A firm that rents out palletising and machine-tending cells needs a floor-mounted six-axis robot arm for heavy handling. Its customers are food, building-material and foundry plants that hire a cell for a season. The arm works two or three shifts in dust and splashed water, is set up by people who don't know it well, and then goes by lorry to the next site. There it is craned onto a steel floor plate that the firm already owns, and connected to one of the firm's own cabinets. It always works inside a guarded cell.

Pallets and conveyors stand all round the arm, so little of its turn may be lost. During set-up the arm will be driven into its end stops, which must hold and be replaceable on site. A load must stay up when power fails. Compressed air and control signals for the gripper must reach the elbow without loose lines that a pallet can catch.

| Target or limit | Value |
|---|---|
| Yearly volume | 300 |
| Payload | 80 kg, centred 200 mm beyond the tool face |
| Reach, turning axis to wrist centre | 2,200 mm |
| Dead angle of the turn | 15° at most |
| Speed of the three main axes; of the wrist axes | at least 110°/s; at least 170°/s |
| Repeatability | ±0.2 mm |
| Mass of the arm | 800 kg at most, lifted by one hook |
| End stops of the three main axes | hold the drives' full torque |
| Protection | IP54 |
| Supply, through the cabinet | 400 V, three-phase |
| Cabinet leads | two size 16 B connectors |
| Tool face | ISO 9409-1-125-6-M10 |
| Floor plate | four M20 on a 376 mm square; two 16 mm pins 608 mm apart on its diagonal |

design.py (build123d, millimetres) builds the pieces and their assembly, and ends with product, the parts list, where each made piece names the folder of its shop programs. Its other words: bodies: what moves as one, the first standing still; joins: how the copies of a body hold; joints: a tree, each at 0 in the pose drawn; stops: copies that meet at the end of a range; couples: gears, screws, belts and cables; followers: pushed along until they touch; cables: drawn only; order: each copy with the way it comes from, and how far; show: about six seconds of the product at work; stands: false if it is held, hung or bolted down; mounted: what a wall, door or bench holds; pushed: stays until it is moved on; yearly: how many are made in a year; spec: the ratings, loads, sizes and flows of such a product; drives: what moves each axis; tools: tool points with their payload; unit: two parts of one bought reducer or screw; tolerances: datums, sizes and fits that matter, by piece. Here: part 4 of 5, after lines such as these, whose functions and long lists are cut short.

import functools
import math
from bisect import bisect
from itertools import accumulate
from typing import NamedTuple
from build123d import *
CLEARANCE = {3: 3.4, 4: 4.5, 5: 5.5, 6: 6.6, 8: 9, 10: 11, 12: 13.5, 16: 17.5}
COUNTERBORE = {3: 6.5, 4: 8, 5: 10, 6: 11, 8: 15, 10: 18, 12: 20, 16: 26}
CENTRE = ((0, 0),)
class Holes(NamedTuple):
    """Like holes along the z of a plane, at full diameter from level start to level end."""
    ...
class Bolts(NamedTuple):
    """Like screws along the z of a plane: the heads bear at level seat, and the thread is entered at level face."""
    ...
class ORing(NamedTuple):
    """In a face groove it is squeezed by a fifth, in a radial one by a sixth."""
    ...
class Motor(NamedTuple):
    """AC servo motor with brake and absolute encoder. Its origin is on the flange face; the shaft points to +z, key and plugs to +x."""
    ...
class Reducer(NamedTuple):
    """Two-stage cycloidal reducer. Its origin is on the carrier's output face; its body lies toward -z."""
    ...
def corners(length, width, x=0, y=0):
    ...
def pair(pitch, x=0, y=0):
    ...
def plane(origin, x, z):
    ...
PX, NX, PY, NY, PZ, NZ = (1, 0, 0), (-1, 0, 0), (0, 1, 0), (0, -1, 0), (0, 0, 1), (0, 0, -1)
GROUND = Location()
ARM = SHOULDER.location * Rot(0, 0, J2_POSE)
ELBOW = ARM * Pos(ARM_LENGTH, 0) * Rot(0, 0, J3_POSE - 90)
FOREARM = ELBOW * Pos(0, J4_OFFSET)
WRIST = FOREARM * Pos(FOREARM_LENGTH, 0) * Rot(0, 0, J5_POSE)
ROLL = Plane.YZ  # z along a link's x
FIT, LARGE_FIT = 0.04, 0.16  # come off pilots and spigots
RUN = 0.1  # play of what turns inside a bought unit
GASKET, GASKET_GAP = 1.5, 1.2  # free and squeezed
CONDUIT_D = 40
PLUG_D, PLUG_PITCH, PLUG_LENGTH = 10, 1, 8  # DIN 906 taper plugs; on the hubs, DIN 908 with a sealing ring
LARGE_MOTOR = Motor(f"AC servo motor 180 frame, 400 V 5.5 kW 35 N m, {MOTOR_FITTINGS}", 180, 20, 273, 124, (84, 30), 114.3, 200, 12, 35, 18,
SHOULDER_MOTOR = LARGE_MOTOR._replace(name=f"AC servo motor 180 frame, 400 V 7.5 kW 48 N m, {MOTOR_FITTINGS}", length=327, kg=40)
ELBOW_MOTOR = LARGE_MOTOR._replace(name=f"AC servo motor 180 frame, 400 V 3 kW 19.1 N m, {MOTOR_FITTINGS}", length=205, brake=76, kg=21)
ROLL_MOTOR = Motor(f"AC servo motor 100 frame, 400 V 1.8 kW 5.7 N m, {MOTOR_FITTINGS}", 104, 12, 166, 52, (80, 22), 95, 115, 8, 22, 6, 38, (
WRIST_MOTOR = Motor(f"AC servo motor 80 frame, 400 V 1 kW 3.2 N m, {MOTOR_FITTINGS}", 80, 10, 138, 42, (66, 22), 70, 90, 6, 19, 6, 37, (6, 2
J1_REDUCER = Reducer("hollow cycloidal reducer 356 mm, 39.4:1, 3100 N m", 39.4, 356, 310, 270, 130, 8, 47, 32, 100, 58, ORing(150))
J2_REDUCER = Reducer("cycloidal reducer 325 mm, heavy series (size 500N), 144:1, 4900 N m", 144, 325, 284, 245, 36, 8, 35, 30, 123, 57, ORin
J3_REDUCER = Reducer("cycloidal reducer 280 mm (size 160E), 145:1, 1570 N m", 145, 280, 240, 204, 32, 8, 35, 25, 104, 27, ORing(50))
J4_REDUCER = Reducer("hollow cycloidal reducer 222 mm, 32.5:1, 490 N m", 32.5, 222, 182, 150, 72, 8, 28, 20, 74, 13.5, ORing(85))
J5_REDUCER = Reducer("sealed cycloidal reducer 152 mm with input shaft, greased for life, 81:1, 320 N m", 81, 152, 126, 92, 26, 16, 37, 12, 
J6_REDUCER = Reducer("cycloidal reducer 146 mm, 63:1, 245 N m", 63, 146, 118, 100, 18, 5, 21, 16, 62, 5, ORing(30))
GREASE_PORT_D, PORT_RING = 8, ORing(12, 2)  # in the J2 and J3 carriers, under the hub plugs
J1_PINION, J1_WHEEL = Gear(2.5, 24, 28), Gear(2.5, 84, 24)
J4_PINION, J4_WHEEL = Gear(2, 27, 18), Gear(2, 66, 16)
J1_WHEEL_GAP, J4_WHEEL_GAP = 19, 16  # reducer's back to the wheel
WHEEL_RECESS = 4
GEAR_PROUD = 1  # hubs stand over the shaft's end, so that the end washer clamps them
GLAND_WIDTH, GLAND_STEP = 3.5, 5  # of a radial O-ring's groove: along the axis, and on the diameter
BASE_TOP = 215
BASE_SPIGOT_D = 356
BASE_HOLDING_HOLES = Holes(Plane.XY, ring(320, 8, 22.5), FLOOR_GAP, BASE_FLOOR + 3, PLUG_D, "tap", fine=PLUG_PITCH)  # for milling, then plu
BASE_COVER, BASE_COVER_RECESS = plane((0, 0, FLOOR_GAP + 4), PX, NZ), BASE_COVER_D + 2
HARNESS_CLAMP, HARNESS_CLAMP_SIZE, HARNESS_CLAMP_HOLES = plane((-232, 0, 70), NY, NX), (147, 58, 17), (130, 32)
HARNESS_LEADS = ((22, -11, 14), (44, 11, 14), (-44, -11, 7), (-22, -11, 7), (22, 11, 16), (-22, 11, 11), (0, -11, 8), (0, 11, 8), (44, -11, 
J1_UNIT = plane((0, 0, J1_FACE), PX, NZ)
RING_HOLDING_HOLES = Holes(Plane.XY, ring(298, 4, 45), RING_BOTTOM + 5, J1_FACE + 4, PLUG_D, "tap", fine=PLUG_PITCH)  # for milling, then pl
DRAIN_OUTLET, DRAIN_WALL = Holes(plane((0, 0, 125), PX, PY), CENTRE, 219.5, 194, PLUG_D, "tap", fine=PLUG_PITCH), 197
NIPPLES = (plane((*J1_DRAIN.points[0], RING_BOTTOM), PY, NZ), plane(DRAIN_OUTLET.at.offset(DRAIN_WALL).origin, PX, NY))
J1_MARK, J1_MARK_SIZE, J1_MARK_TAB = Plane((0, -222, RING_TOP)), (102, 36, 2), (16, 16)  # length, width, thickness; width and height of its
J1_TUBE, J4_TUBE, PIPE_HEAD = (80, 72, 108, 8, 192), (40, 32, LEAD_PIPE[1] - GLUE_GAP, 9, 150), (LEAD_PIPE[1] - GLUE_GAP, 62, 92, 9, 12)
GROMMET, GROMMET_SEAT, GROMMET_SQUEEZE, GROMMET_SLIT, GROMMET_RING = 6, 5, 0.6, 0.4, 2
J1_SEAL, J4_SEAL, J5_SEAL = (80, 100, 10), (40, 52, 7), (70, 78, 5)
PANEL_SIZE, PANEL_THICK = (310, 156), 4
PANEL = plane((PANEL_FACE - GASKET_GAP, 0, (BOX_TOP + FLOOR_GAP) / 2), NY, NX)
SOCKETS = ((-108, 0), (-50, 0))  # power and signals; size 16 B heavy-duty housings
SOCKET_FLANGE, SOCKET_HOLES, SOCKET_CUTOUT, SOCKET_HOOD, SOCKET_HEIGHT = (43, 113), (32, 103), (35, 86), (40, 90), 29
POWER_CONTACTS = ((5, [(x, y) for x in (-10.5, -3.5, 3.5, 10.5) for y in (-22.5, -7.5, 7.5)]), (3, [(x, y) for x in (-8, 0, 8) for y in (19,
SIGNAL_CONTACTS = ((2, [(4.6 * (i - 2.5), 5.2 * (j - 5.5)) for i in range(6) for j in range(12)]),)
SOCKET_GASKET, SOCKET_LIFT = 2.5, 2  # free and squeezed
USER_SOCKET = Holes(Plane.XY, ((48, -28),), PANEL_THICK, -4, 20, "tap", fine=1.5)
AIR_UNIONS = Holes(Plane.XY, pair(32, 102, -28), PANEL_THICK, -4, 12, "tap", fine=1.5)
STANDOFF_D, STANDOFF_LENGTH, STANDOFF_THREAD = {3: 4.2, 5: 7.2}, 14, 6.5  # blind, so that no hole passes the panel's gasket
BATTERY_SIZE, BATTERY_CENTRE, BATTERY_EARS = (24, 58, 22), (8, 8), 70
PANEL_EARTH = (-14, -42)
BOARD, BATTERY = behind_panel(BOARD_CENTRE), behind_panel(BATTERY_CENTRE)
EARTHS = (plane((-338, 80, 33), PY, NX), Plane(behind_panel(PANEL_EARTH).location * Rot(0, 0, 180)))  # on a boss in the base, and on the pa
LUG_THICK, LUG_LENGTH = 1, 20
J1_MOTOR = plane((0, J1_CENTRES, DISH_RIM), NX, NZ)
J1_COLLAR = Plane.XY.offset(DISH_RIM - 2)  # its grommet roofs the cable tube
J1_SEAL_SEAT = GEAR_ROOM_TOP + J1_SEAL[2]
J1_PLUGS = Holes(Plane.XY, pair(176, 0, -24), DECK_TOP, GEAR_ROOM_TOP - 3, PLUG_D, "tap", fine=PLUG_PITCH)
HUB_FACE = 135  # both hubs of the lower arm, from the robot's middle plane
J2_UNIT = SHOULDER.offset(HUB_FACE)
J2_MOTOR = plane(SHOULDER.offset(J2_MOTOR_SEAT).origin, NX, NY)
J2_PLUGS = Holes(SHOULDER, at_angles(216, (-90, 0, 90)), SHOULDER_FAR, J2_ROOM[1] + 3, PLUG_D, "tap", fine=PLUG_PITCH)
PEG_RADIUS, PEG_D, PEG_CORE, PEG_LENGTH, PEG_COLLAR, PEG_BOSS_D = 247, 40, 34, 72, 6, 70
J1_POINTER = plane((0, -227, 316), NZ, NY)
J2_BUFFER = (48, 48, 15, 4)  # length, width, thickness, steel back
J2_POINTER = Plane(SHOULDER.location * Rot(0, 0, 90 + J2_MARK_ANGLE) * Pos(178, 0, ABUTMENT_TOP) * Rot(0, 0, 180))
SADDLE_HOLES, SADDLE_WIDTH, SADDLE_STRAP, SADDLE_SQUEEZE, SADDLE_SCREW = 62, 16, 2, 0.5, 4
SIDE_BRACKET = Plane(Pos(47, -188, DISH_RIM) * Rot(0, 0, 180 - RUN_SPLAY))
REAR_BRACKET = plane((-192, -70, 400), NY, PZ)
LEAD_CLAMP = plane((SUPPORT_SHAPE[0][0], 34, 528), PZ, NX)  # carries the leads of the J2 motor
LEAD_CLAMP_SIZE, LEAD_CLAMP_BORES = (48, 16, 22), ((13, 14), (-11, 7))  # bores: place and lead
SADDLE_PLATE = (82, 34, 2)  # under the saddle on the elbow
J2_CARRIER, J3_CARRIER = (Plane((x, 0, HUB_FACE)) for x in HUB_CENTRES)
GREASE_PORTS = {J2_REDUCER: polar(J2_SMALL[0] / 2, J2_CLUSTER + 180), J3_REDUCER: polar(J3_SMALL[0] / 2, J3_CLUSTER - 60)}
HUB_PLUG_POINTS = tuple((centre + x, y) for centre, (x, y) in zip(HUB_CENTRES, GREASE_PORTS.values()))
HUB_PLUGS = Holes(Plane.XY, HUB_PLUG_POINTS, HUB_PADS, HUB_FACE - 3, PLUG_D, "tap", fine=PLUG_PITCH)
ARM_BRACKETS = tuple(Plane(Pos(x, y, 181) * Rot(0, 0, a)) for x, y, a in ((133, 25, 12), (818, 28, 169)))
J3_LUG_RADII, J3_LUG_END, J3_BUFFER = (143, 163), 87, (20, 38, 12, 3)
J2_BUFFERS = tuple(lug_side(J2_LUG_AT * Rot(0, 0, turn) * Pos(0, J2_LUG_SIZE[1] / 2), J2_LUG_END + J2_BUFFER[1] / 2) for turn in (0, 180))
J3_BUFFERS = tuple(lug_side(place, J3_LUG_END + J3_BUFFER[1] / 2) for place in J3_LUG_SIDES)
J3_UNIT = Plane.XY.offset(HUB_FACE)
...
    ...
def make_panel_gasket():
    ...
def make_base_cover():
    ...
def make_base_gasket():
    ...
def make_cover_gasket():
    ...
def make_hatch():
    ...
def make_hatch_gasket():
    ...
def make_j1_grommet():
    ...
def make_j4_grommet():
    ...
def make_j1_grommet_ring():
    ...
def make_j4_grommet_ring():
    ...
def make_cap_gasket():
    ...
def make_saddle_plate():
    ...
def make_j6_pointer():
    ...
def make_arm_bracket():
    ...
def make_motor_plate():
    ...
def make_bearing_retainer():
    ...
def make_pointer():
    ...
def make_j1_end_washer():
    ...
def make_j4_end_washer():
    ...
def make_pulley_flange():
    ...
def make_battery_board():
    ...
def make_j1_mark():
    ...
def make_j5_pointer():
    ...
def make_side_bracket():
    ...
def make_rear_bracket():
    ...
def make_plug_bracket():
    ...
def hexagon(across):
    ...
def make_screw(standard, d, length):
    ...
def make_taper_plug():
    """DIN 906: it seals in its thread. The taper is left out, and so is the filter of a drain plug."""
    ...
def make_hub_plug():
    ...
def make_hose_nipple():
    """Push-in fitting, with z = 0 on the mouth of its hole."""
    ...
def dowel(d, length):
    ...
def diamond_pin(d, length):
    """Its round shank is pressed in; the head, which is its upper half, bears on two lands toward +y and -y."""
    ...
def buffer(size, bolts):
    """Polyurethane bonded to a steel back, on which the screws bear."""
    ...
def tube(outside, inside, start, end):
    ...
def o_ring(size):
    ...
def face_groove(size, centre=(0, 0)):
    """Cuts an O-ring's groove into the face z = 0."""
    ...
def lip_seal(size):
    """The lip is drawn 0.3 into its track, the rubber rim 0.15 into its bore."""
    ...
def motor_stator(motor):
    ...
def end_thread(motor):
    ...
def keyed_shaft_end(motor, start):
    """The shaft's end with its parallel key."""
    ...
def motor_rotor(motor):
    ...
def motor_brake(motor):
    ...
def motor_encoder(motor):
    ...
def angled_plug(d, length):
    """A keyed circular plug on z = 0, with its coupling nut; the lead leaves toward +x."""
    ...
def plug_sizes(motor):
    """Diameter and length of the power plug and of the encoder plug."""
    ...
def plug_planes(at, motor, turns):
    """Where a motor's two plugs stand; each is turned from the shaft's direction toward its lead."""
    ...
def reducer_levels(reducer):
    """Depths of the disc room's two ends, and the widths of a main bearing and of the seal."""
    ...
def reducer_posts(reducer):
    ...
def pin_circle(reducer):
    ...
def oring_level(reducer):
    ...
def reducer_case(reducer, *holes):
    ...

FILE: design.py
def reducer_carrier(reducer, *holes):
    (front, rear, _, _), (posts, post_d), r = reducer_levels(reducer), reducer_posts(reducer), (reducer.carrier_d - FIT) / 2
    with BuildPart() as carrier:
        turned([(0, 0), (r - C, 0), (r, -C), (r, front), (0, front)])
        disc(post_d, front, rear, points=posts)
        disc(2 * r, rear, -reducer.length)
        disc(reducer.input_d + RUN, -8 if reducer is J5_REDUCER else 0, -reducer.length, mode=CUT)
        face_groove(reducer.o_ring)
        if reducer in GREASE_PORTS:
            disc(GREASE_PORT_D, 0, front, mode=CUT, points=(GREASE_PORTS[reducer],))
            face_groove(PORT_RING, GREASE_PORTS[reducer])
        drill(*holes)
    return carrier.part


def cycloid_disc(reducer):
    """One of the two discs, which stand off centre by 1 to opposite sides."""
    (front, rear, _, _), (posts, post_d) = reducer_levels(reducer), reducer_posts(reducer)
    with BuildPart() as part:
        disc(pin_circle(reducer) - 2.4, 0.4, (front - rear) / 2 - RUN, points=((1, 0),))
        prism([circle(reducer.input_d + 10, 1), *(circle(post_d + 2, x + 1, y) for x, y in posts)], 0, front - rear, mode=CUT)
    return part.part


def disc_places(at, reducer):
    return [at * Pos(0, 0, sum(reducer_levels(reducer)[:2]) / 2) * turn for turn in (Location(), Rot(0, 180, 0))]


def main_bearing(reducer):
    """Angular-contact bearing between case and carrier."""
    return tube(reducer.bore, reducer.carrier_d + FIT, 0, reducer_levels(reducer)[2])


def bearing_places(at, reducer):
    front, rear, width, _ = reducer_levels(reducer)
    return [at * Pos(0, 0, z) for z in (front, rear - width)]


def output_seal(reducer):
    return tube(reducer.bore, reducer.carrier_d + FIT, -reducer.nose - reducer_levels(reducer)[3], -reducer.nose)


def input_collar(reducer, face, way=1):
    """The collar on an input, between the carrier's halves; face is the level of the carrier's output face."""
    front, rear, _, _ = reducer_levels(reducer)
    disc(reducer.input_d + 6, face + way * (front - RUN), face + way * (rear + RUN))


def input_sleeve(reducer, gear, gap, cable_tube, bolts):
    """The hollow input of a reducer, in the coordinates of its centre gear."""
    face = gear.width + gap + reducer.length
    with BuildPart() as sleeve:
        r, end = (reducer.input_d - FIT) / 2, gear.width - WHEEL_RECESS
        turned([(0, end), (r - C, end), (r, end + C), (r, face - 8), (0, face - 8)])
        input_collar(reducer, face)
        disc(sleeve_bore(cable_tube), 0, face, mode=CUT)
        drill(bolts.own.tapped)
    return sleeve.part


def input_gear(reducer, motor, unit, at, bolt):
    """The input that sits on a motor's shaft, in the motor's coordinates; a draw screw holds it."""
    face = at.to_local_coords(unit.origin).Z
    with BuildPart() as gear:
        disc(motor.shaft + 14, motor.collar, motor.tip + 12)
        disc(reducer.input_d, motor.tip + 12, face - 0.2 * reducer.length)
        disc(motor.shaft, motor.collar, motor.tip + GEAR_PROUD, mode=CUT)
        keyway(motor, motor.collar, motor.tip + GEAR_PROUD)
        disc(CLEARANCE[bolt.d], motor.tip, bolt.seat, mode=CUT)
        disc(COUNTERBORE[bolt.d], bolt.seat, face, mode=CUT)
    return gear.part


J5_SHAFT_THREAD = end_thread(WRIST_MOTOR)._replace(start=PULLEY_TOP - GEAR_PROUD, end=PULLEY_TOP - GEAR_PROUD - 18)


def j5_input_shaft():
    with BuildPart() as shaft:
        disc(J5_REDUCER.input_d, J5_FACE + 10, DRIVEN_COLLAR)
        input_collar(J5_REDUCER, J5_FACE, -1)
        keyed_shaft_end(WRIST_MOTOR._replace(collar=DRIVEN_COLLAR, tip=J5_SHAFT_THREAD.start), DRIVEN_COLLAR)
        drill(J5_SHAFT_THREAD)
    return shaft.part


def make_belt():
    """Its teeth are drawn on the two spans only."""
    wheels = [(-BELT_CENTRES, 0, pulley_radius(MOTOR_PULLEY)), (0, 0, pulley_radius(DRIVEN_PULLEY))]
    lean = math.degrees(math.asin((wheels[1][2] - wheels[0][2]) / BELT_CENTRES))
    teeth = [Rot(0, 0, s * lean) * circle(BELT_TOOTH, -BELT_PITCH * k, s * (wheels[1][2] - 0.5)) for s in (1, -1) for k in range(4, round(BELT_CENTRES / BELT_PITCH) - 3)]
    with BuildPart() as belt:
        prism(wrap(wheels, BELT_BACK), 0, BELT_WIDTH)
        prism(wrap(wheels, 0.02), 0, BELT_WIDTH, mode=CUT)
        prism(teeth, 0, BELT_WIDTH)
    return belt.part


def make_saddle():
    """Double-band saddle that presses the conduit, which runs along y, onto its bracket."""
    r, t, end = CONDUIT_D / 2, SADDLE_STRAP, SADDLE_HOLES / 2 + 7
    half = [(end, 0), (end, t), (r + t, t, 1), (r + t, 2 * r + t - SADDLE_SQUEEZE, r + t - 0.5)], [(r, 2 * r - SADDLE_SQUEEZE, r - 0.5), (r, 0, 1 + t)]
    with BuildPart() as saddle:
        flipped = [[(-x, *rest) for x, *rest in reversed(side)] for side in half]
        prism(outline([*half[0], *flipped[0], *flipped[1], *half[1]]), -SADDLE_WIDTH / 2, SADDLE_WIDTH / 2, Plane.XZ)
        prism(oblong(2 * r + 6, SADDLE_WIDTH - 7), 6, 3 * r, mode=CUT)
        prism(clearances(saddle_bolts(Plane.XY)), 0, t, mode=CUT)
    return saddle.part


def twin_clamp(size, bores, bolt):
    """Its two halves, which the screw draws onto the leads, are drawn as one."""
    length, width, height = size
    with BuildPart() as clamp:
        prism(oblong(length, width, 3), 0, height)
        prism([circle(d - SADDLE_SQUEEZE, x, height / 2) for x, d in bores], -width, width, Plane.XZ, CUT)
        drill(bolt.own.clear)
    return clamp.part


def make_harness_clamp():
    """The halves of its frame and their slit inserts are drawn as one."""
    length, width, height = HARNESS_CLAMP_SIZE
    with BuildPart() as clamp:
        prism(oblong(length, width, 4), 0, height)
        prism([circle(d - SADDLE_SQUEEZE, x, y) for x, y, d in HARNESS_LEADS], 0, height, mode=CUT)
        drill(HARNESS_CLAMP_BOLTS.own.clear)
    return clamp.part


def make_trunnion_grommet():
    """Its rim lies on z = 0, the trunnion's end; its split is left out."""
    with BuildPart() as grommet:
        disc(TRUNNION_BORE + GROMMET_SQUEEZE, -10, 0)
        disc(TRUNNION_BORE + 3, 0, 2)
        disc(WRIST_CLAMP_BORES[0][1] - GROMMET_SQUEEZE, -10, 2, mode=CUT, points=TRUNNION_LEADS)
    return grommet.part


def make_conduit_boot():
    d, length, floor = BOOT_SIZE
    with BuildPart() as boot:
        add(rounded_prism(circle(d), -length, 0, 3))
        disc(CONDUIT_D - GROMMET_SQUEEZE, -length, -floor, mode=CUT)
        prism([circle(across - GROMMET_SQUEEZE, x, y) for x, y, across in BOOT_LEADS], -floor, 0, mode=CUT)
    return boot.part


def socket(contacts):
    """Bulkhead housing with its contact insert, on the panel's outer face."""
    with BuildPart() as part:
        prism(oblong(*SOCKET_FLANGE, 4), 0, 4)
        prism(oblong(*SOCKET_HOOD, 4), 4, SOCKET_HEIGHT)
        prism(oblong(SOCKET_HOOD[0] - 5, SOCKET_HOOD[1] - 6, 2), 12, SOCKET_HEIGHT, mode=CUT)
        prism(oblong(SOCKET_CUTOUT[0] - 4, SOCKET_CUTOUT[1] - 6, 1), -20 - SOCKET_LIFT, SOCKET_HEIGHT - 3)
        for d, points in contacts:
            disc(d, SOCKET_HEIGHT - 3, SOCKET_HEIGHT - 12, mode=CUT, points=points)
        prism([circle(CLEARANCE[4], *p) for p in corners(*SOCKET_HOLES)], 0, 4, mode=CUT)
    return part.part


def make_socket_gasket():
    return plate(Blank(oblong(*SOCKET_FLANGE, 4), SOCKET_GASKET, [oblong(*SOCKET_CUTOUT, 2), *(circle(4, *p) for p in corners(*SOCKET_HOLES))]))


def make_socket_lever():
    width, length = SOCKET_HOOD
    with BuildPart() as lever:
        prism(oblong(width + 6, length + 18, 1), 9, SOCKET_HEIGHT + 3)
        prism([oblong(width, length, 4), *(oblong(width + 0.6, 20, y=side * (length / 2 + 11.5)) for side in (1, -1))], 9, SOCKET_HEIGHT + 3, mode=CUT)
    return lever.part


def fitting(thread, across, height, mouth, behind, passage=0):
    """A bulkhead fitting screwed into the panel from outside; the sealing ring under its hexagon is left out."""
    with BuildPart() as part:
        disc(thread, 0, -PANEL_THICK - behind)
        prism(hexagon(across), 0, 5)
        disc(across - 3, 5, height)
        disc(mouth, height, 6, mode=CUT)
        if passage:
            disc(passage, 6, -PANEL_THICK - behind, mode=CUT)
    return part.part


def standoff_thread(d):
    return Holes(Plane.XY, CENTRE, -STANDOFF_LENGTH, STANDOFF_THREAD - STANDOFF_LENGTH, d, "tap")


def standoff(d):
    """Blind and self-clinching, with z = 0 on the panel's outer face. The clinch is drawn as a head and an oversize."""
    with BuildPart() as part:
        disc(STANDOFF_D[d] + 0.025, 0, -STANDOFF_LENGTH)
        prism(hexagon(STANDOFF_D[d] + 0.7), 0, 0.4)
        drill(standoff_thread(d))
    return part.part


def make_earth_lug():
    """DIN 46234 ring lug; its barrel points to +x."""
    with BuildPart() as lug:
        prism(wrap([(0, 0, 5), (LUG_LENGTH - 8, 0, 2.5)]), 0, LUG_THICK)
        disc(5.6, LUG_LENGTH - 10, LUG_LENGTH, plane((0, 0, 2.8), PY, PX))
        disc(5.3, 0, LUG_THICK, mode=CUT)
    return lug.part


def make_battery():
    """One lithium cell in a closed holder with two ears."""
    with BuildPart() as battery:
        add(rounded_prism(oblong(*BATTERY_SIZE[:2], 4), 0, BATTERY_SIZE[2], 3))
        prism(oval(BATTERY_EARS + 9, 10), 0, BATTERY_BOLTS.seat, plane((0, 0, 0), PY, PZ))
        prism(clearances(BATTERY_BOLTS), 0, BATTERY_BOLTS.seat, mode=CUT)
    return battery.part


def coupler(latch):
    """A mated pair of sealed multipole plugs with two mounting ears; the width of its latch keys it."""
    width, length, height = COUPLER_SIZE
    with BuildPart() as part:
        prism(oblong(width, length / 2, 1.5), 0, height)
        prism(oblong(width - 3, length, 1.5), 1.5, height - 2)
        prism(oblong(latch, 0.6 * length), height - 3, height + 2.5)
        prism(oval(width + 15, 8), 0, 3)
        prism([circle(CLEARANCE[3], *p) for p in pair(width + 7)], 0, 3, mode=CUT)
    return part.part


# ---------------------------------------------------------------- where things go

BODY_FRAMES = {
    "base": GROUND, "stop lever": GROUND, "turret": GROUND, "J1 centre gear": GROUND, "J1 rotor": GROUND, "J2 rotor": GROUND, "lower arm": ARM,
    "elbow": ELBOW, "J3 rotor": ELBOW, "J4 rotor": ELBOW, "J4 centre gear": ELBOW, "forearm": FOREARM, "J5 rotor": FOREARM, "J5 input": FOREARM,
    "wrist": WRIST, "J6 rotor": WRIST, "flange": WRIST,
}  # fmt: skip
SADDLE_BODIES = ("turret", "turret", "turret", "lower arm", "lower arm", "elbow", "elbow")
POINTERS = (("turret", J1_POINTER), ("elbow", J3_POINTER), ("elbow", J4_POINTER), ("turret", J2_POINTER))
SCREW_PLUGS = {
    "Blanking plug": [("base", BASE_HOLDING_HOLES._replace(points=BASE_HOLDING_HOLES.points[1::2])), ("base", RING_HOLDING_HOLES)],
    "Drain plug": [("base", BASE_HOLDING_HOLES._replace(points=BASE_HOLDING_HOLES.points[::2]))],
    "Grease plug": [("base", DRAIN_OUTLET), ("turret", J1_PLUGS), ("turret", J2_PLUGS), ("elbow", J3_PLUGS), ("elbow", J4_PLUGS), *(("wrist", holes) for holes in J6_PLUGS)],
    "Hub plug": [("lower arm", HUB_PLUGS)],
}

# Each kind of screw: the body and the pattern of each of its groups
SCREWS = {
    "Ring screw": [("base", RING_BOLTS), ("base", MARK_BOLTS)],
    "Pivot screw": [("base", PIVOT_BOLT)],
    "Panel screw": [("base", PANEL_BOLTS)],
    "Base cover screw": [("base", BASE_COVER_BOLTS)],
    "Harness clamp screw": [("base", HARNESS_CLAMP_BOLTS)],
    "Socket screw": [("base", SOCKET_BOLTS)],
    "Board screw": [("base", BOARD_BOLTS), ("base", BATTERY_BOLTS), ("elbow", COUPLER_BOLTS)],
    "Earth screw": [("base", b) for b in EARTH_BOLTS],
    "J1 carrier screw": [("base", J1_CARRIER_BOLTS)],
    "J1 tube screw": [("base", J1_TUBE_BOLTS)],
    "J1 grommet screw": [("turret", J1_GROMMET_BOLTS)],
    "J1 long case screw": [("turret", J1_HIGH_BOLTS)],
    "J1 case screw": [("turret", J1_LOW_BOLTS)],
    "J1 lower case screw": [("turret", J1_UNDER_BOLTS)],
    "J1 gear screw": [("J1 centre gear", J1_WHEEL_BOLTS)],
    "J1 pinion screw": [("J1 rotor", J1_END_BOLT)],
    "Large motor screw": [("turret", J1_MOTOR_BOLTS), ("turret", J2_MOTOR_BOLTS), ("elbow", J3_MOTOR_BOLTS)],
    "Peg screw": [("turret", PEG_BOLT)],
    "J2 buffer screw": [("lower arm", b) for b in J2_BUFFER_BOLTS],
    "J3 buffer screw": [("lower arm", b) for b in J3_BUFFER_BOLTS],
    "Bracket screw": [("turret", SIDE_BRACKET_BOLTS), ("turret", REAR_BRACKET_BOLTS), *(("lower arm", b) for b in ARM_BRACKET_BOLTS), ("elbow", FAR_BRACKET_BOLTS)],
    "Clamp screw": [("turret", LEAD_CLAMP_BOLT)],
    "Saddle screw": [(body, saddle_bolts(at)) for body, at in zip(SADDLE_BODIES, SADDLES)],
    "Pointer screw": [*((body, pointer_bolts(at)) for body, at in POINTERS), ("forearm", J5_POINTER_BOLTS), ("flange", pointer_bolts(J6_POINTER, J6_POINTER_SIZE))],
    "J2 case screw": [("turret", J2_CASE_BOLTS)],
    "Draw screw": [("J2 rotor", J2_DRAW_BOLT), ("J3 rotor", J3_DRAW_BOLT)],
    "J2 hub screw": [("lower arm", J2_SMALL_BOLTS)],
    "J3 hub screw": [("lower arm", J3_SMALL_BOLTS)],
    "Large hub screw": [("lower arm", J2_LARGE_BOLTS), ("lower arm", J3_LARGE_BOLTS)],
    "J3 case screw": [("elbow", J3_CASE_BOLTS)],
    "Stop screw": [("elbow", STOP_BOLTS)],
    "J4 case screw": [("elbow", J4_CASE_BOLTS)],
    "J4 gear screw": [("J4 centre gear", J4_WHEEL_BOLTS)],
    "J4 pinion screw": [("J4 rotor", J4_END_BOLT)],
    "J4 motor screw": [("elbow", J4_MOTOR_BOLTS)],
    "Plug bracket screw": [("elbow", PLUG_BRACKET_BOLTS)],
    "J4 carrier screw": [("forearm", J4_CARRIER_BOLTS)],
    "J4 tube screw": [("forearm", J4_TUBE_BOLTS)],
    "J4 grommet screw": [("forearm", J4_GROMMET_BOLTS)],
    "Root screw": [("forearm", ROOT_BOLTS)],
    "Mark screw": [("forearm", J4_MARK_BOLTS)],
    "Hatch screw": [("forearm", HATCH_BOLTS)],
    "Cover screw": [("forearm", b) for b in COVER_BOLTS],
    "J5 case screw": [("forearm", J5_CASE_BOLTS)],
    "J5 motor screw": [("forearm", J5_MOTOR_BOLTS)],
    "Motor plate screw": [("forearm", MOTOR_PLATE_BOLTS)],
    "Retainer screw": [("forearm", RETAINER_BOLTS)],
    "Wrist clamp screw": [("forearm", WRIST_CLAMP_BOLT)],
    "Pulley screw": list(zip(("J5 rotor", "J5 input"), PULLEY_BOLTS)),
    "J5 carrier screw": [("wrist", J5_CARRIER_BOLTS)],
    "Trunnion screw": [("wrist", TRUNNION_BOLTS)],
    "J6 case screw": [("wrist", J6_CASE_BOLTS)],
    "J6 motor screw": [("wrist", J6_MOTOR_BOLTS)],
    "Cap screw": [("wrist", CAP_BOLTS)],
    "J6 draw screw": [("J6 rotor", J6_DRAW_BOLT)],
    "Flange screw": [("flange", FLANGE_BOLTS)],
}
DOWELS = {
    "Large dowel": [("lower arm", CARRIER_DOWELS["J2"])],
    "Round dowel": [("base", RING_DOWEL), ("elbow", STOP_DOWELS)],
    "Root dowel": [("forearm", ROOT_DOWEL)],
    "Trunnion pin": [("wrist", TRUNNION_PINS)],
    "Dowel": [("base", CARRIER_DOWELS["J1"]), ("turret", CASE_DOWELS["J1"]), ("turret", CASE_DOWELS["J2"]), ("lower arm", CARRIER_DOWELS["J3"]), ("elbow", CASE_DOWELS["J3"])],
    "Wrist dowel": [("forearm", CARRIER_DOWELS["J4"]), ("wrist", CARRIER_DOWELS["J5"]), ("flange", CARRIER_DOWELS["J6"])],
    "Small dowel": [("elbow", CASE_DOWELS["J4"]), ("forearm", CASE_DOWELS["J5"]), ("wrist", CASE_DOWELS["J6"])],
}
ROUND_DOWELS = ("Round dowel", "Root dowel", "Trunnion pin")  # ISO 2338, and ISO 8735 in the trunnion, whose pulling thread is left out; the other kinds are diamond pins
# Each kind of washer, all on the forearm, and the screws that it lies under
WASHER_BOLTS = {"Plate washer": MOTOR_PLATE_BOLTS, "Root washer": ROOT_BOLTS, "Carrier washer": J4_CARRIER_BOLTS}
# Each kind of lock washer, and the kinds of screw that it lies under
LOCKED_SCREWS = {
    "Grommet lock washer": ("J4 grommet screw",),
    "Small lock washer": ("Base cover screw", "J1 grommet screw", "Hatch screw", "Retainer screw"),
    "Lock washer": ("J2 buffer screw", "Bracket screw", "J4 pinion screw", "Pulley screw"),
    "Large lock washer": ("J1 pinion screw",),
}
LOCKS = {name: [group for kind in kinds for group in SCREWS[kind]] for name, kinds in LOCKED_SCREWS.items()}


def on(body, at=Plane.XY, z=0):
    return BODY_FRAMES[body] * at.location * Pos(0, 0, z)


def screws(name):
    lift = lambda b: LOCK_WASHERS[b.d][2] if any(name in kinds for kinds in LOCKED_SCREWS.values()) else 0
    return [BODY_FRAMES[body] * place * Pos(0, 0, lift(b)) * make_screw(b.standard, b.d, b.length) for body, b in SCREWS[name] for place in b.places]


def lock_washers(name):
    outside, inside, thickness = LOCK_WASHERS[LOCKS[name][0][1].d]
    return copies_at([BODY_FRAMES[body] * place for body, b in LOCKS[name] for place in b.places], tube(outside, inside, 0, thickness))


def dowels(name):
    make = dowel if name in ROUND_DOWELS else diamond_pin
    return [BODY_FRAMES[body] * place * make(*pins.size) for body, pins in DOWELS[name] for place in pins.places]


def washers(name):
    outside, inside, thickness = WASHERS[WASHER_BOLTS[name].d]
    return copies_at([FOREARM * place * Pos(0, 0, -thickness) for place in WASHER_BOLTS[name].places], tube(outside, inside, 0, thickness))


def plug_bolts(holes):
    return Bolts(holes.at, holes.points, PLUG_D, holes.start, holes.end, PLUG_LENGTH)


def screw_plugs(name, plug):
    return [BODY_FRAMES[body] * place * plug for body, holes in SCREW_PLUGS[name] for place in plug_bolts(holes).places]


class Drive(NamedTuple):
    """One axis: the bodies on both sides of it, its motor and its reducer."""

    parent: str
    motor: Motor
    motor_at: Plane
    motor_kind: str
    plug_turns: tuple
    reducer: Reducer
    case: tuple  # body and plane
    carrier: tuple
    case_holes: tuple
    carrier_holes: tuple

DRIVES = {
    "J1": Drive("turret", LARGE_MOTOR, J1_MOTOR, "Large", (90, 90), J1_REDUCER, ("turret", J1_UNIT), ("base", J1_UNIT), (J1_CASE_THREADS, J1_UNDER_BOLTS.own.clear), (J1_CARRIER_BOLTS.own.tapped,)),
    "J2": Drive("turret", SHOULDER_MOTOR, J2_MOTOR, "J2", (0, -90), J2_REDUCER, ("turret", J2_UNIT), ("lower arm", J2_CARRIER), (J2_CASE_BOLTS.own.clear, J2_SPARE_HOLES), (J2_SMALL_BOLTS.own.tapped, J2_LARGE_BOLTS.own.tapped)),
    "J3": Drive("elbow", ELBOW_MOTOR, J3_MOTOR, "J3", (-90, -90), J3_REDUCER, ("elbow", J3_UNIT), ("lower arm", J3_CARRIER), (J3_CASE_BOLTS.own.clear, J3_SPARE_HOLES), (J3_SMALL_BOLTS.own.tapped, J3_LARGE_BOLTS.own.tapped)),
    "J4": Drive("elbow", ROLL_MOTOR, J4_MOTOR, "J4", (-90, -90), J4_REDUCER, ("elbow", J4_UNIT), ("forearm", J4_CARRIER_BOLTS.at), (J4_CASE_BOLTS.own.clear,), (J4_CARRIER_BOLTS.own.tapped,)),
    "J5": Drive("forearm", WRIST_MOTOR, J5_MOTOR, "Wrist", (35, -35), J5_REDUCER, ("forearm", J5_UNIT), ("wrist", J5_CARRIER), (J5_CASE_BOLTS.own.clear,), (J5_CARRIER_BOLTS.own.clear,)),
    "J6": Drive("wrist", WRIST_MOTOR, J6_MOTOR, "Wrist", (35, -35), J6_REDUCER, ("wrist", J6_UNIT), ("flange", J6_UNIT), (J6_CASE_BOLTS.own.clear,), (FLANGE_BOLTS.own.tapped,)),
}
MOTORS = {d.motor_kind: d.motor for d in DRIVES.values()}


def motors(kind, make):
    """That part of every motor of a kind."""
    part = make(MOTORS[kind])
    return [on(d.parent, d.motor_at) * part for d in DRIVES.values() if d.motor_kind == kind]


def plugs(kind, which):
    part = angled_plug(*plug_sizes(MOTORS[kind])[which])
    return [on(d.parent, plug_planes(d.motor_at, d.motor, d.plug_turns)[which]) * part for d in DRIVES.values() if d.motor_kind == kind]


def case(axis):
    d = DRIVES[axis]
    return on(*d.case) * reducer_case(d.reducer, *d.case_holes, CASE_DOWELS[axis].own.holes(-CASE_DOWELS[axis].way))


def carrier(axis):
    d = DRIVES[axis]
    return on(*d.carrier) * reducer_carrier(d.reducer, *d.carrier_holes, CARRIER_DOWELS[axis].own.holes(-1))


def discs(axis):
    d = DRIVES[axis]
    return copies_at(disc_places(on(*d.carrier), d.reducer), cycloid_disc(d.reducer))


def bearings(axis):
    d = DRIVES[axis]
    return copies_at(bearing_places(on(*d.case), d.reducer), main_bearing(d.reducer))


def seal(axis):
    d = DRIVES[axis]
    return on(*d.case) * output_seal(d.reducer)


def in_face(size, *faces):
    return size, [(body, at.offset(-size.depth / 2)) for body, at in faces]


def round_pilot(*axes):
    size = DRIVES[axes[0]].motor.o_ring
    return in_face(size, *((DRIVES[axis].parent, DRIVES[axis].motor_at.offset(size.depth)) for axis in axes))


def in_gland(d, body, at, level):
    return ORing(d), [(body, at.offset(level))]


# Each kind of O-ring: its size, and the body and middle plane of each copy
O_RINGS = {
    "Motor O ring": round_pilot("J1", "J2", "J3"),
    "J4 motor O ring": round_pilot("J4"),
    "J6 motor O ring": round_pilot("J6"),
    **{f"{axis} pilot O ring": in_gland(d.reducer.body_d - GLAND_STEP, *d.case, oring_level(d.reducer)) for axis, d in DRIVES.items()},
    **{f"{axis} carrier O ring": in_face(d.reducer.o_ring, d.carrier) for axis, d in DRIVES.items()},
    "Port O ring": in_face(PORT_RING, *(("lower arm", Plane((*p, HUB_FACE))) for p in HUB_PLUG_POINTS)),
    "Base O ring": in_gland(BASE_SPIGOT_D, "base", Plane.XY, BASE_TOP - GLAND_WIDTH / 2),
    "J1 tube O ring": in_gland(J1_TUBE[0], "base", J1_TUBE_BOLTS.at, GLAND_WIDTH / 2),
    "J4 tube O ring": in_gland(J4_TUBE[0], "forearm", J4_TUBE_BOLTS.at, GLAND_WIDTH / 2),
    "Root O ring": in_gland(J4_RING_SPIGOT[0], "forearm", ROLL, J4_RING_FRONT + GLAND_WIDTH / 2),
    "Trunnion O ring": in_face(TRUNNION_RING, ("wrist", TRUNNION.offset(TRUNNION_RING.depth))),
}


def o_rings(name):
    size, seats = O_RINGS[name]
    return copies_at([on(*seat) for seat in seats], o_ring(size))


def copies_at(places, piece):
    return [place * piece for place in places]


def port_places(inlets, outlets):
    """Fittings on the connector panel, then those on the plug bracket."""
    return [on(body, at) * holes.at.location * Pos(*p, holes.start) for body, at, holes in (("base", PANEL, inlets), ("elbow", PLUG_BRACKET, outlets)) for p in holes.points]


GASKET_DROP = -(GASKET + GASKET_GAP) / 2
GROMMET_DROP = (GROMMET_SEAT - GROMMET) / 2
SOCKET_PLACES = [on("base", PANEL, PANEL_THICK + SOCKET_LIFT) * Pos(*c) for c in SOCKETS]
COUPLER_PLACES = [on("elbow", COUPLERS) * Pos(*p) for p in pair(COUPLER_PITCH)]
J5_BEARING_AT = J5_AXIS.offset(BEARING_FLOAT - CHEEK_FLOOR)
J5_BEARING_RINGS = (J5_BEARING[0] + J5_BEARING[1]) / 2


def bearing_ring(inner):
    """One ring of the sealed ball bearing; the inner one carries the balls as a rib."""
    small, large, width = J5_BEARING
    with BuildPart() as part:
        add(tube(J5_BEARING_RINGS - RUN / 2, small, 0, width) if inner else tube(large, J5_BEARING_RINGS + RUN / 2, 0, width))
        chamfer([e for e in part.edges().filter_by(GeomType.CIRCLE) if abs(2 * e.radius - (small if inner else large)) < 1], 0.8)
        add(tube(J5_BEARING_RINGS + 5 + RUN * (not inner), small + 2, 3 - RUN / 2 * (not inner), width - 3 + RUN / 2 * (not inner)), mode=Mode.ADD if inner else CUT)
    return part.part


if __name__ == "__main__":
    assembly = Compound(
        children=[
            on("base") * make_base(),  # Base-1
            on("base") * make_base_ring(),  # Base ring-1
            on("base", J1_MARK) * make_j1_mark(),  # J1 mark-1
            on("base", J1_TUBE_BOLTS.at) * make_j1_cable_tube(),  # J1 cable tube-1
            on("base", J1_TUBE_BOLTS.at, -J1_TUBE[3]) * make_tube_liner(),  # Tube liner-1
            on("base", BASE_COVER, GASKET_GAP) * make_base_cover(),  # Base cover-1
            on("base", BASE_COVER, GASKET_GAP + GASKET_DROP) * make_base_gasket(),  # Base gasket-1
            on("base", HARNESS_CLAMP) * make_harness_clamp(),  # Harness clamp-1
            *copies_at([on("base", at) for at in NIPPLES], make_hose_nipple()),  # Hose nipple
            on("base", PIVOT_BOLT.at) * make_lever_pivot(),  # Lever pivot-1
            on("stop lever", PIVOT_BOLT.at, RUN / 2) * make_stop_lever(),  # Stop lever-1
            on("base", PANEL) * make_connector_panel(),  # Connector panel-1
            on("base", PANEL, GASKET_DROP) * make_panel_gasket(),  # Panel gasket-1
            SOCKET_PLACES[0] * socket(POWER_CONTACTS),  # Socket-1
            SOCKET_PLACES[1] * socket(SIGNAL_CONTACTS),  # Signal socket-1
            SOCKET_PLACES[0] * make_socket_lever(),  # Socket lever-1
            SOCKET_PLACES[1] * make_socket_lever(),  # Signal socket lever-1
            *copies_at([on("base", PANEL, PANEL_THICK + (SOCKET_LIFT - SOCKET_GASKET) / 2) * Pos(*c) for c in SOCKETS], make_socket_gasket()),  # Socket gasket
            *copies_at(port_places(USER_SOCKET, USER_OUTLET), fitting(USER_SOCKET.d, 27, 22, 19, 10)),  # User socket
            *copies_at(port_places(AIR_UNIONS, AIR_OUTLETS), fitting(AIR_UNIONS.d, 17, 16, 8, 10, 6)),  # Air union
            *copies_at([on("base", PANEL, PANEL_THICK) * Pos(*p) for p in STANDOFFS[3]], standoff(3)),  # Standoff
            on("base", PANEL, PANEL_THICK) * Pos(*PANEL_EARTH) * standoff(5),  # Earth standoff-1
            *copies_at([on("base", at) for at in EARTHS], tube(10, 5.3, 0, LUG_THICK)),  # Toothed washer
            *copies_at([on("base", at, LUG_THICK) for at in EARTHS], make_earth_lug()),  # Earth lug
            on("base", BOARD) * make_battery_board(),  # Battery board-1
            on("base", BATTERY) * make_battery(),  # Battery-1
            on("turret") * make_turret(),  # Turret-1
            on("turret", PEG_BOLT.at) * make_stop_peg(),  # Stop peg-1
            on("turret", PEG_BOLT.at) * tube(PEG_D, PEG_CORE, 0, PEG_LENGTH - PEG_COLLAR),  # Peg sleeve-1
            on("turret", J1_COLLAR, GROMMET_DROP - GROMMET_SEAT) * make_j1_grommet(),  # J1 grommet-1
            on("turret", J1_COLLAR) * make_j1_grommet_ring(),  # J1 grommet ring-1
            on("turret", plane((0, 0, J1_SEAL_SEAT), PX, NZ)) * lip_seal(J1_SEAL),  # J1 tube seal-1
            on("turret", SIDE_BRACKET) * make_side_bracket(),  # Side bracket-1
            on("turret", LEAD_CLAMP) * twin_clamp(LEAD_CLAMP_SIZE, LEAD_CLAMP_BORES, LEAD_CLAMP_BOLT),  # Lead clamp-1
            *copies_at([on("turret", REAR_BRACKET), on("elbow", FAR_BRACKET)], make_rear_bracket()),  # Rear bracket
            on("J1 centre gear", J1_GEAR) * make_j1_centre_gear(),  # J1 centre gear-1
            on("J1 rotor", J1_MOTOR, LARGE_MOTOR.collar) * make_j1_pinion(),  # J1 pinion-1
            on("J1 rotor", J1_MOTOR, LARGE_MOTOR.tip + GEAR_PROUD) * make_j1_end_washer(),  # J1 end washer-1
            on("lower arm") * make_lower_arm(),  # Lower arm-1
            *copies_at([on("lower arm", at) for at in J2_BUFFERS], buffer(J2_BUFFER, J2_BUFFER_BOLTS[0])),  # J2 buffer
            *copies_at([on("lower arm", at) for at in J3_BUFFERS], buffer(J3_BUFFER, J3_BUFFER_BOLTS[0])),  # J3 buffer
            *copies_at([on("lower arm", at) for at in ARM_BRACKETS], make_arm_bracket()),  # Arm bracket
            on("elbow") * make_elbow_housing(),  # Elbow housing-1
            on("elbow", J3_STOP) * make_j3_stop(),  # J3 stop-1
            on("elbow", ELBOW_SADDLE, -SADDLE_PLATE[2]) * make_saddle_plate(),  # Saddle plate-1
            on("elbow", CONDUIT_END) * make_conduit_boot(),  # Conduit boot-1
            on("elbow", J4_AXIS, J4_MOTOR_SEAT) * lip_seal(J4_SEAL),  # J4 tube seal-1
            on("elbow", PLUG_BRACKET) * make_plug_bracket(),  # Plug bracket-1
            COUPLER_PLACES[0] * coupler(6),  # Coupler-1
            COUPLER_PLACES[1] * coupler(10),  # Signal coupler-1
            on("J4 centre gear", J4_GEAR) * make_j4_centre_gear(),  # J4 centre gear-1
            on("J4 rotor", J4_MOTOR, ROLL_MOTOR.collar) * make_j4_pinion(),  # J4 pinion-1
            on("J4 rotor", J4_MOTOR, ROLL_MOTOR.tip + GEAR_PROUD) * make_j4_end_washer(),  # J4 end washer-1
            on("forearm", ROLL) * make_j4_ring(),  # J4 ring-1
            on("forearm", J4_TUBE_BOLTS.at) * make_j4_cable_tube(),  # J4 cable tube-1
            on("forearm", PIPE_END) * make_lead_pipe(),  # Lead pipe-1
            on("forearm", PIPE_END) * make_pipe_head(),  # Pipe head-1
            on("forearm", PIPE_END, GROMMET_DROP - PIPE_HEAD[3]) * make_j4_grommet(),  # J4 grommet-1
            on("forearm", PIPE_END, J4_GROMMET_BOLTS.seat) * make_j4_grommet_ring(),  # J4 grommet ring-1
            on("forearm") * make_forearm(),  # Forearm-1
            on("forearm", J4_MARK) * make_j4_mark(),  # J4 mark-1
            on("forearm", J5_POINTER) * make_j5_pointer(),  # J5 pointer-1
            on("forearm", WRIST_CLAMP) * twin_clamp(WRIST_CLAMP_SIZE, WRIST_CLAMP_BORES, WRIST_CLAMP_BOLT),  # Wrist clamp-1
            on("forearm", HATCH, GASKET_GAP) * make_hatch(),  # Hatch-1
            on("forearm", HATCH, GASKET_GAP + GASKET_DROP) * make_hatch_gasket(),  # Hatch gasket-1
            *copies_at([on("forearm", at) for at in COVERS], make_side_cover()),  # Side cover
            *copies_at([on("forearm", at, GASKET_DROP) for at in COVERS], make_cover_gasket()),  # Cover gasket
            on("forearm", J5_MOTOR) * make_motor_plate(),  # Motor plate-1
            on("J5 rotor", J5_MOTOR, WRIST_MOTOR.collar) * make_motor_pulley(),  # Motor pulley-1
            on("J5 input", J5_AXIS, DRIVEN_COLLAR) * make_driven_pulley(),  # Driven pulley-1
            *copies_at([on("forearm", b.at, PULLEY_TOP - CHEEK_FLOOR) for b in PULLEY_BOLTS], make_pulley_flange()),  # Pulley flange
            on("forearm", J5_AXIS, PULLEY_TOP - (PULLEY_FACE + BELT_WIDTH) / 2) * make_belt(),  # Belt-1
            on("forearm", J5_BEARING_AT) * bearing_ring(False),  # J5 bearing outer ring-1
            on("forearm", J5_BEARING_AT) * bearing_ring(True),  # J5 bearing inner ring-1
            on("forearm", RETAINER_BOLTS.at) * make_bearing_retainer(),  # Bearing retainer-1
            on("forearm", J5_AXIS, BEARING_SEAT) * lip_seal(J5_SEAL),  # Trunnion seal-1
            on("wrist") * make_tilt_housing(),  # Tilt housing-1
            on("wrist", TRUNNION) * make_trunnion(),  # Trunnion-1
            on("wrist", TRUNNION, TRUNNION_LENGTH) * make_trunnion_grommet(),  # Trunnion grommet-1
            on("wrist", CAP, GASKET_GAP) * make_wrist_cap(),  # Wrist cap-1
            on("wrist", CAP, GASKET_GAP + GASKET_DROP) * make_cap_gasket(),  # Cap gasket-1
            on("flange", J6_UNIT) * make_tool_flange(),  # Tool flange-1
            on("flange", J6_POINTER) * make_j6_pointer(),  # J6 pointer-1
            *copies_at([on(body, at) for body, at in zip(SADDLE_BODIES, SADDLES)], make_saddle()),  # Saddle
            *copies_at([on(*place) for place in POINTERS], make_pointer()),  # Pointer
            *screw_plugs("Blanking plug", make_taper_plug()),  # Blanking plug
            *screw_plugs("Drain plug", make_taper_plug()),  # Drain plug
            *screw_plugs("Grease plug", make_taper_plug()),  # Grease plug
            *screw_plugs("Hub plug", make_hub_plug()),  # Hub plug
            *dowels("Large dowel"),  # Large dowel
            *dowels("Round dowel"),  # Round dowel
            *dowels("Root dowel"),  # Root dowel
            *dowels("Trunnion pin"),  # Trunnion pin
            *dowels("Dowel"),  # Dowel
            *dowels("Wrist dowel"),  # Wrist dowel
            *dowels("Small dowel"),  # Small dowel
            *washers("Plate washer"),  # Plate washer
            *washers("Root washer"),  # Root washer
            *washers("Carrier washer"),  # Carrier washer
            *lock_washers("Grommet lock washer"),  # Grommet lock washer
            *lock_washers("Small lock washer"),  # Small lock washer
            *lock_washers("Lock washer"),  # Lock washer
            *lock_washers("Large lock washer"),  # Large lock washer
            *o_rings("Motor O ring"),  # Motor O ring
            *o_rings("J4 motor O ring"),  # J4 motor O ring
            *o_rings("J6 motor O ring"),  # J6 motor O ring
            *o_rings("Port O ring"),  # Port O ring
            *o_rings("Base O ring"),  # Base O ring
            *o_rings("J1 tube O ring"),  # J1 tube O ring
            *o_rings("J4 tube O ring"),  # J4 tube O ring
            *o_rings("Root O ring"),  # Root O ring
            *o_rings("Trunnion O ring"),  # Trunnion O ring
            *motors("Large", motor_stator),  # Large motor stator
            *motors("Large", motor_rotor),  # Large motor rotor
            *motors("Large", motor_brake),  # Large motor brake
            *motors("Large", motor_encoder),  # Large motor encoder
            *plugs("Large", 0),  # Large motor power plug
            *plugs("Large", 1),  # Large motor encoder plug
            *motors("J2", motor_stator),  # J2 motor stator
            *motors("J2", motor_rotor),  # J2 motor rotor
            *motors("J2", motor_brake),  # J2 motor brake
            *motors("J2", motor_encoder),  # J2 motor encoder
            *plugs("J2", 0),  # J2 motor power plug
            *plugs("J2", 1),  # J2 motor encoder plug
            *motors("J3", motor_stator),  # J3 motor stator
            *motors("J3", motor_rotor),  # J3 motor rotor
            *motors("J3", motor_brake),  # J3 motor brake
            *motors("J3", motor_encoder),  # J3 motor encoder
            *plugs("J3", 0),  # J3 motor power plug
            *plugs("J3", 1),  # J3 motor encoder plug
            *motors("J4", motor_stator),  # J4 motor stator
            *motors("J4", motor_rotor),  # J4 motor rotor
            *motors("J4", motor_brake),  # J4 motor brake
            *motors("J4", motor_encoder),  # J4 motor encoder
            *plugs("J4", 0),  # J4 motor power plug
            *plugs("J4", 1),  # J4 motor encoder plug
            *motors("Wrist", motor_stator),  # Wrist motor stator
            *motors("Wrist", motor_rotor),  # Wrist motor rotor
            *motors("Wrist", motor_brake),  # Wrist motor brake
            *motors("Wrist", motor_encoder),  # Wrist motor encoder
            *plugs("Wrist", 0),  # Wrist motor power plug
            *plugs("Wrist", 1),  # Wrist motor encoder plug
            case("J1"),  # J1 reducer case-1
            carrier("J1"),  # J1 reducer carrier-1
            *discs("J1"),  # J1 reducer disc
            *bearings("J1"),  # J1 reducer bearing
            seal("J1"),  # J1 reducer seal-1
            *o_rings("J1 pilot O ring"),  # J1 pilot O ring
            *o_rings("J1 carrier O ring"),  # J1 carrier O ring
            case("J2"),  # J2 reducer case-1
            carrier("J2"),  # J2 reducer carrier-1
            *discs("J2"),  # J2 reducer disc
            *bearings("J2"),  # J2 reducer bearing
            seal("J2"),  # J2 reducer seal-1
            *o_rings("J2 pilot O ring"),  # J2 pilot O ring
            *o_rings("J2 carrier O ring"),  # J2 carrier O ring
            case("J3"),  # J3 reducer case-1
            carrier("J3"),  # J3 reducer carrier-1
            *discs("J3"),  # J3 reducer disc
            *bearings("J3"),  # J3 reducer bearing
            seal("J3"),  # J3 reducer seal-1
            *o_rings("J3 pilot O ring"),  # J3 pilot O ring
            *o_rings("J3 carrier O ring"),  # J3 carrier O ring
            case("J4"),  # J4 reducer case-1
            carrier("J4"),  # J4 reducer carrier-1
            *discs("J4"),  # J4 reducer disc
            *bearings("J4"),  # J4 reducer bearing
            seal("J4"),  # J4 reducer seal-1
            *o_rings("J4 pilot O ring"),  # J4 pilot O ring
            *o_rings("J4 carrier O ring"),  # J4 carrier O ring
            case("J5"),  # J5 reducer case-1
            carrier("J5"),  # J5 reducer carrier-1
            *discs("J5"),  # J5 reducer disc
            *bearings("J5"),  # J5 reducer bearing
            seal("J5"),  # J5 reducer seal-1
            *o_rings("J5 pilot O ring"),  # J5 pilot O ring
            *o_rings("J5 carrier O ring"),  # J5 carrier O ring
            case("J6"),  # J6 reducer case-1
            carrier("J6"),  # J6 reducer carrier-1
            *discs("J6"),  # J6 reducer disc
            *bearings("J6"),  # J6 reducer bearing
            seal("J6"),  # J6 reducer seal-1
            *o_rings("J6 pilot O ring"),  # J6 pilot O ring
            *o_rings("J6 carrier O ring"),  # J6 carrier O ring
            on("J1 centre gear", J1_GEAR) * input_sleeve(J1_REDUCER, J1_WHEEL, J1_WHEEL_GAP, J1_TUBE, J1_WHEEL_BOLTS),  # J1 reducer input-1
            on("J2 rotor", J2_MOTOR) * input_gear(J2_REDUCER, SHOULDER_MOTOR, J2_UNIT, J2_MOTOR, J2_DRAW_BOLT),  # J2 reducer input-1
            on("J3 rotor", J3_MOTOR) * input_gear(J3_REDUCER, ELBOW_MOTOR, J3_UNIT, J3_MOTOR, J3_DRAW_BOLT),  # J3 reducer input-1

            on("J4 centre gear", J4_GEAR) * input_sleeve(J4_REDUCER, J4_WHEEL, J4_WHEEL_GAP, J4_TUBE, J4_WHEEL_BOLTS),  # J4 reducer input-1
            on("J5 input", J5_AXIS) * j5_input_shaft(),  # J5 reducer input-1
            on("J6 rotor", J6_MOTOR) * input_gear(J6_REDUCER, WRIST_MOTOR, J6_UNIT, J6_MOTOR, J6_DRAW_BOLT),  # J6 reducer input-1
            *screws("Ring screw"),  # Ring screw
            *screws("Pivot screw"),  # Pivot screw
            *screws("Panel screw"),  # Panel screw
            *screws("Base cover screw"),  # Base cover screw
            *screws("Harness clamp screw"),  # Harness clamp screw
            *screws("Socket screw"),  # Socket screw
            *screws("Board screw"),  # Board screw
            *screws("Earth screw"),  # Earth screw
            *screws("J1 carrier screw"),  # J1 carrier screw
            *screws("J1 tube screw"),  # J1 tube screw
            *screws("J1 grommet screw"),  # J1 grommet screw
            *screws("J1 long case screw"),  # J1 long case screw
            *screws("J1 case screw"),  # J1 case screw
            *screws("J1 lower case screw"),  # J1 lower case screw
            *screws("J1 gear screw"),  # J1 gear screw
            *screws("J1 pinion screw"),  # J1 pinion screw
            *screws("Large motor screw"),  # Large motor screw
            *screws("Peg screw"),  # Peg screw
            *screws("J2 buffer screw"),  # J2 buffer screw
            *screws("J3 buffer screw"),  # J3 buffer screw
            *screws("Bracket screw"),  # Bracket screw
            *screws("Clamp screw"),  # Clamp screw
            *screws("Saddle screw"),  # Saddle screw
            *screws("Pointer screw"),  # Pointer screw
            *screws("J2 case screw"),  # J2 case screw
            *screws("Draw screw"),  # Draw screw
            *screws("J2 hub screw"),  # J2 hub screw
            *screws("J3 hub screw"),  # J3 hub screw
            *screws("Large hub screw"),  # Large hub screw
            *screws("J3 case screw"),  # J3 case screw
            *screws("Stop screw"),  # Stop screw
            *screws("J4 case screw"),  # J4 case screw
            *screws("J4 gear screw"),  # J4 gear screw
            *screws("J4 pinion screw"),  # J4 pinion screw
            *screws("J4 motor screw"),  # J4 motor screw
            *screws("Plug bracket screw"),  # Plug bracket screw
            *screws("J4 carrier screw"),  # J4 carrier screw
            *screws("J4 tube screw"),  # J4 tube screw
            *screws("J4 grommet screw"),  # J4 grommet screw
            *screws("Root screw"),  # Root screw
            *screws("Mark screw"),  # Mark screw
            *screws("Hatch screw"),  # Hatch screw
            *screws("Cover screw"),  # Cover screw
            *screws("J5 case screw"),  # J5 case screw
            *screws("J5 motor screw"),  # J5 motor screw
            *screws("Motor plate screw"),  # Motor plate screw
            *screws("Retainer screw"),  # Retainer screw
            *screws("Wrist clamp screw"),  # Wrist clamp screw
            *screws("Pulley screw"),  # Pulley screw
            *screws("J5 carrier screw"),  # J5 carrier screw
            *screws("Trunnion screw"),  # Trunnion screw
            *screws("J6 case screw"),  # J6 case screw
            *screws("J6 motor screw"),  # J6 motor screw
            *screws("Cap screw"),  # Cap screw
            *screws("J6 draw screw"),  # J6 draw screw
            *screws("Flange screw"),  # Flange screw
        ]
    )


# ---------------------------------------------------------------- the product

BLUE, BLACK, EARTH_GREEN = "#1c5cfa paint", "#2b2b2b paint", "#6fae2b plastic"
IRON, CAST_ALUMINIUM, ALUMINIUM, STEEL, RUBBER = "ductile iron", "aluminium A356", "aluminium 6061-T6", "mild steel S235", "rubber NBR"
STRONG_STEEL, ALLOY_STEEL = "structural steel S355", "alloy steel 42CrMo4"
MADE = {
    "Base": (IRON, BLUE),
    "Base ring": (IRON, BLUE),
    "Turret": (IRON, BLUE),
    "Lower arm": (IRON, BLUE),
    "Elbow housing": (IRON, BLUE),
    "Forearm": (CAST_ALUMINIUM, BLUE),
    "Side cover": (CAST_ALUMINIUM, BLUE),
    "Tilt housing": (CAST_ALUMINIUM, BLUE),
    "Wrist cap": (CAST_ALUMINIUM, BLACK),
    "J4 ring": (ALUMINIUM, BLUE),
    "Tool flange": (ALLOY_STEEL, "nickel steel"),
    "J1 pinion": (ALLOY_STEEL, "steel"),
    "J4 pinion": (ALLOY_STEEL, "steel"),
    "J1 centre gear": (ALLOY_STEEL, "steel"),
    "J4 centre gear": (ALLOY_STEEL, "steel"),
    "Motor pulley": (ALUMINIUM, "grey anodised aluminium"),
    "Driven pulley": (ALUMINIUM, "grey anodised aluminium"),
    "J1 cable tube": ("steel C45", "blackened steel"),
    "J4 cable tube": ("steel C45", "blackened steel"),
    "Trunnion": ("steel C45", "blackened steel"),
    "Stop peg": (ALLOY_STEEL, "zinc steel"),
    "Lever pivot": ("steel C45", "zinc steel"),
    "Stop lever": ("steel C45", "blackened steel"),
    "J4 mark": (ALUMINIUM, "black anodised aluminium"),
    "Connector panel": (STEEL, BLACK),
    "Hatch": ("aluminium 5052-H32", BLUE),
    "Arm bracket": (STRONG_STEEL, BLACK),
    "Side bracket": (STRONG_STEEL, BLACK),
    "Rear bracket": (STRONG_STEEL, BLACK),
    "Plug bracket": (STRONG_STEEL, BLACK),
    "J3 stop": ("steel C45", "blackened steel"),
    "J1 mark": (STEEL, "blackened steel"),
    "Pointer": (STRONG_STEEL, "blackened steel"),
    "Motor plate": (ALUMINIUM, "aluminium"),
    "Bearing retainer": (STEEL, "zinc steel"),
    "J1 end washer": ("steel C45", "blackened steel"),
    "J4 end washer": ("steel C45", "blackened steel"),
    "Pulley flange": ("spring steel", "zinc steel"),
    "Panel gasket": (RUBBER, "black rubber"),
    "Cover gasket": (RUBBER, "black rubber"),
    "Hatch gasket": (RUBBER, "black rubber"),
    "J1 grommet": (RUBBER, "black rubber"),
    "J4 grommet": (RUBBER, "black rubber"),
    "Battery board": ("FR4", "green plastic"),
    "Cap gasket": (RUBBER, "black rubber"),
    "J1 grommet ring": (STEEL, "zinc steel"),
    "J4 grommet ring": (STEEL, "zinc steel"),
    "J5 pointer": (STEEL, "blackened steel"),
    "J6 pointer": (STEEL, "blackened steel"),
    "Saddle plate": (STEEL, BLACK),
    "Base cover": (STEEL, "zinc steel"),
    "Base gasket": (RUBBER, "black rubber"),
    "Tube liner": ("PA12", "white plastic"),
    "Lead pipe": (ALUMINIUM, "aluminium"),
    "Pipe head": (ALUMINIUM, "aluminium"),
}
# Parts of a motor: finish, share of its mass; of a reducer: finish, shares of a solid and of a hollow one, copies
MOTOR_PARTS = {"stator": (BLACK, 0.57), "rotor": ("steel", 0.24), "brake": (BLACK, 0.17), "encoder": (BLACK, 0.02)}
REDUCER_PARTS = {"case": (BLUE, (0.27, 0.26), 1), "carrier": ("steel", (0.54, 0.42), 1), "disc": ("steel", (0.06, 0.078), 2), "bearing": ("chrome", (0.02, 0.018), 2), "seal": ("black rubber", (0.002, 0.002), 1), "input": ("steel", (0.028, 0.126), 1)}
PLUG_PARTS = ("power plug", "encoder plug")


def numbered(name, count, first=1):
    return [f"{name}-{k}" for k in range(first, first + count)]


def threads(*groups):
    spot = lambda h, p, z: list(h.at.from_local_coords((*p, z)))
    return [{"male": False, "d": h.d, "pitch": h.pitch, "from": spot(h, p, h.start), "to": spot(h, p, h.end)} for h in groups if h.kind == "tap" for p in h.points]


def stud(d, pitch, length):
    return [{"male": True, "d": d, "pitch": pitch, "from": [0, 0, 0], "to": [0, 0, -length]}]


def unit(name, material, finish, grams, threads=None):
    return {"bought": name, "material": material, "finish": finish, "grams": round(grams, 1), **({"threads": threads} if threads else {})}
